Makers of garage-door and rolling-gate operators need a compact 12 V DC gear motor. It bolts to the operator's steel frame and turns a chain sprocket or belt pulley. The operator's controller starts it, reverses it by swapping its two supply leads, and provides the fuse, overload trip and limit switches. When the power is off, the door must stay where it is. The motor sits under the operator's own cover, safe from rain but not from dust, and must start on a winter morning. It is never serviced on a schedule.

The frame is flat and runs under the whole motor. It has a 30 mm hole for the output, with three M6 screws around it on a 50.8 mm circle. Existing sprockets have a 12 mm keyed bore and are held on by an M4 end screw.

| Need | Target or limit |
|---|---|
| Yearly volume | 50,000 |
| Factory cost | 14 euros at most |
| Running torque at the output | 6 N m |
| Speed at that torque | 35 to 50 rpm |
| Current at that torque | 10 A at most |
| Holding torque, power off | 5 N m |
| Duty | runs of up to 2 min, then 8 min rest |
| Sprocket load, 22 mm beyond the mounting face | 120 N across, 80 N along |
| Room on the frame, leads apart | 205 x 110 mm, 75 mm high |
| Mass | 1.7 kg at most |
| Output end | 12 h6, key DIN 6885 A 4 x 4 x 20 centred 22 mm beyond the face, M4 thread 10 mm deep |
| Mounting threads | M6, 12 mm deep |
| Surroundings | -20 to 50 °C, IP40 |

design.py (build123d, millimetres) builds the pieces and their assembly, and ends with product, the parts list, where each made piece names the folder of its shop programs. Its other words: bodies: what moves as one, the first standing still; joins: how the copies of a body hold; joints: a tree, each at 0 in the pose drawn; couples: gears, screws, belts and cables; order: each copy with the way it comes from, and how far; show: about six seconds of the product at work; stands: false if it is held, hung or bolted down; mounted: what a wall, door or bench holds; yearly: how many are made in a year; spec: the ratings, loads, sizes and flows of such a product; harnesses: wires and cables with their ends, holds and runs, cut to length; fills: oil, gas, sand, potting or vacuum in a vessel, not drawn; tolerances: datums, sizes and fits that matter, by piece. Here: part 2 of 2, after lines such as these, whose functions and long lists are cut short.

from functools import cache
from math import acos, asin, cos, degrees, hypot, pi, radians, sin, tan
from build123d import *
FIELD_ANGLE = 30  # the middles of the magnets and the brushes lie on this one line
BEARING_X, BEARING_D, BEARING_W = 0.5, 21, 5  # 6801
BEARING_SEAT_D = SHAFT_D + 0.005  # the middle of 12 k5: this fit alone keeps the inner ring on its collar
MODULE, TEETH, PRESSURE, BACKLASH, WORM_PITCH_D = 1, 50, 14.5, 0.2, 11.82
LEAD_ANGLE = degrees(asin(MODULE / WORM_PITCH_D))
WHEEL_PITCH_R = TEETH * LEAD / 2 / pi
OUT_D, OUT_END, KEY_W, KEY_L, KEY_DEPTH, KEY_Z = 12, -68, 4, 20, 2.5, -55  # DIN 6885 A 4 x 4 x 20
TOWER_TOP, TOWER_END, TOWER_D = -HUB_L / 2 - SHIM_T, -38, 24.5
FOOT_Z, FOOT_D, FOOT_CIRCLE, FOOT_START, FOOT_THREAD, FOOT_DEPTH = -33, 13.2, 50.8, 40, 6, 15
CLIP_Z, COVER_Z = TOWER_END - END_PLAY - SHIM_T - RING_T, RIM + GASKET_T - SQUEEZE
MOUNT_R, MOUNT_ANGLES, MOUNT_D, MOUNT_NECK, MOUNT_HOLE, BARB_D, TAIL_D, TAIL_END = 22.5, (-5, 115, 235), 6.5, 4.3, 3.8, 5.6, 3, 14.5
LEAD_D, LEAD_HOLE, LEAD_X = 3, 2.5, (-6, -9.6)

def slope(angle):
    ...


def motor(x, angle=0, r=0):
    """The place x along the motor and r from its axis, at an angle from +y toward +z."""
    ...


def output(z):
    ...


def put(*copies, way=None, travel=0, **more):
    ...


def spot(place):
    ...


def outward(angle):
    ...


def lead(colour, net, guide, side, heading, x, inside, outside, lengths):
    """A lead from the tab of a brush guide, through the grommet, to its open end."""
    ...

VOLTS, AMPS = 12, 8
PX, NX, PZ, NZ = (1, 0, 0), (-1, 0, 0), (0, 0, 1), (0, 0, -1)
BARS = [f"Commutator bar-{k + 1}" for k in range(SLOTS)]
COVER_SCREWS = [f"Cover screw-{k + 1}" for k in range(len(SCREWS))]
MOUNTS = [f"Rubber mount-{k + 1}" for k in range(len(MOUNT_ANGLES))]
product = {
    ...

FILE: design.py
    "joins": [
        ["Magnet-1", "Can-1", "glue"], ["Magnet-2", "Can-1", "glue"], ["Band-1", "Can-1", "glue"],
        ["Bush retainer-1", "Can-1", "press"],  # pushed in, and held by its barbs
        ["Core-1", "Armature shaft-1", "press"], ["Commutator body-1", "Armature shaft-1", "press"], ["Bearing inner ring-1", "Armature shaft-1", "press"],
        ["Winding-1", "Core-1", "glue"],  # wound through the slots and varnished
        *[[bar, "Commutator body-1", "overmould"] for bar in BARS],
        *[["Winding-1", bar, "crimp"] for bar in BARS],  # each hook is shut on its wire by a hot electrode
        ["Brush guide-1", "Brush plate-1", "stake"], ["Brush guide-2", "Brush plate-1", "stake"],  # by bent tabs
        ["Brush tail-1", "Brush guide-1", "solder"], ["Brush tail-2", "Brush guide-2", "solder"],
        ["Shaft seal-1", "Housing-1", "press"], ["Output bush-1", "Housing-1", "press"], ["Output bush-2", "Housing-1", "press"],
        ["Worm wheel-1", "Output shaft-1", "overmould"], ["Key-1", "Output shaft-1", "press"],
    ],
    "joints": [
        {"name": "armature", "type": "hinge", "on": "frame", "moves": "armature", "at": spot(motor(BEARING_X)), "axis": PX},
        {"name": "output", "type": "hinge", "on": "frame", "moves": "output", "at": spot(output(TOWER_TOP)), "axis": PZ},
    ],
    "couples": [{"follows": "output", "drive": "armature", "ratio": 1 / TEETH, "between": ["Worm wheel-1", "Armature shaft-1"]}],
    "tolerances": {"Armature shaft": {"features": [{"at": [BEARING_SEAT_D / 2, 0, BEARING_X + BEARING_W / 2], "size": "js5", "ra": 0.4}]}},  # 12 k5
    "fills": [{"in": "Housing-1", "of": "lithium EP grease NLGI 2", "litres": 0.025}],  # packed round the worm, the teeth and the thrust screw
    "order": [
        put("Housing-1"),
        put("Output bush-1", way=PZ, travel=40),  # a shouldered mandrel sets each bush's depth
        put("Output bush-2", way=NZ, travel=20),
        {"group": "brush gear", "steps": [
            put("Brush plate-1"),
            put("Brush guide-1", "Brush guide-2", way=NX, travel=10),
            put("Brush spring-1", way=outward(FIELD_ANGLE + 180), travel=14),
            put("Brush-1", "Brush tail-1", way=outward(FIELD_ANGLE + 180), travel=13),
            put("Brush spring-2", way=outward(FIELD_ANGLE), travel=14),
            put("Brush-2", "Brush tail-2", way=outward(FIELD_ANGLE), travel=13),
            *[put(mount, way=outward(a), travel=10) for mount, a in zip(MOUNTS, MOUNT_ANGLES)]]},
        put("Grommet-1", way=NX, travel=15),
        put("@brush gear", way=NX, travel=35),
        {"group": "armature", "steps": [
            put("Armature shaft-1"),
            put("Bearing inner ring-1", "Bearing outer ring-1", way=NX, travel=115),
            {"group": "commutator", "steps": [put(*BARS), put("Commutator body-1", way=PX, travel=25)]},  # moulded round the bars
            put("@commutator", way=NX, travel=105),
            put("Core-1", way=NX, travel=70),
            put("Winding-1", in_place="wound")]},  # then the commutator is skimmed true to the journals, and the armature is balanced
        put("@armature", way=NX, travel=75),  # the brushes are hooked back by their tails meanwhile
        {"group": "field", "steps": [
            put("Can-1"),
            put("Thrust pad-1", way=PX, travel=105),  # with a dab of grease
            put("Rear bush-1", way=PX, travel=100),
            put("Oil felt-1", way=PX, travel=100),
            put("Bush retainer-1", way=PX, travel=100),
            put("Magnet-1", "Magnet-2", way=PX, travel=75)]},
        put("@field", way=NX, travel=100),
        put("Nut plate-1", way=PZ, travel=15),
        put("Lock washer-1", way=PX, travel=10),
        put("Can bolt-1", way=PX, travel=30),
        put("Nut plate-2", way=NZ, travel=15),  # the motor is turned over for it
        put("Lock washer-2", way=PX, travel=10),
        put("Can bolt-2", way=PX, travel=30),
        put("Band-1", in_place="wound"),
        put("Thrust screw-1", way=PX, travel=20),  # run in until it touches, then backed off an eighth of a turn
        put("Lock nut-1", way=PX, travel=15),
        put("Thrust washer-1", way=PZ, travel=30),
        {"group": "wheel", "steps": [put("Output shaft-1"), put("Worm wheel-1", way=PZ, travel=15)]},  # moulded on the shaft
        put("@wheel", way=PZ, travel=90, lead=2 * pi * WHEEL_PITCH_R / slope(LEAD_ANGLE), at=spot(output(0))),
        put("Shaft seal-1", way=NZ, travel=35),  # greased, and slid over a sleeve that covers keyway and groove
        put("Thrust washer-2", way=NZ, travel=35),
        put("Circlip-1", way=NZ, travel=35),
        put("Key-1", way=(0, -1, 0), travel=10),
        put("Gasket-1", way=PZ, travel=25),  # after the gear room has had its grease
        put("Cover-1", way=PZ, travel=25),
        put(*COVER_SCREWS, way=PZ, travel=15),
    ],
    "show": [{"move": {"armature": 180 * TEETH}, "seconds": 3, "steady": True}, {"move": {"armature": 0}, "seconds": 3, "steady": True}],
    "harnesses": [  # the leads are soldered and threaded through the grommet before the brush gear goes in
        lead("red", "+12V", 1, 1, 175, LEAD_X[0], [spot(motor(-7.5, 90, 14.7)), spot(motor(-6.5, 120, 16.3))],
             [(-7, -37, 86), (-12, -45, 71), (-24, -55, 57), (-71, -64, 32), (-137, -63, 8), (-180, -43, 1.6)], (38, 227)),
        lead("black", "0V", 2, -1, 100, LEAD_X[1], [spot(motor(-9.3, 160, 19))],
             [(-10.5, -36.5, 86), (-15, -44, 71), (-26, -52, 56), (-70, -60, 32), (-135, -57, 8), (-178, -37, 1.6)], (24, 221)),
    ],
    "spec": {
        # 60 W at the armature (270 N mm at 2100 rpm) for short runs, on 8 A; it stalls at about 32 A.
        # The fuse, the overload trip and the limit switches belong to the door's controller.
        "volts": VOLTS, "watts": 60, "ip": 40, "size": [183, 98.5, 100], "grams": 1500,
        "mates": [["Output shaft-1", "keyed shaft 12", spot(output(CLIP_Z)), NZ], ["Housing-1", f"PCD {FOOT_CIRCLE}"], ["Housing-1", "M6"]],
        "work": [{"drive": "armature", "by": "motor", "out": "output", "newtons": 6000, "rated": 270}],
        "loads": [{"joint": "output", "newton_metres": 6}, {"on": "Output shaft-1", "newtons": 120, "way": [1, 0, 0], "at": spot(output(KEY_Z))},
                  {"on": "Output shaft-1", "newtons": 80, "way": NZ, "at": spot(output(KEY_Z))}],
    },
    "stands": False,
    "mounted": ["Housing-1"],
}
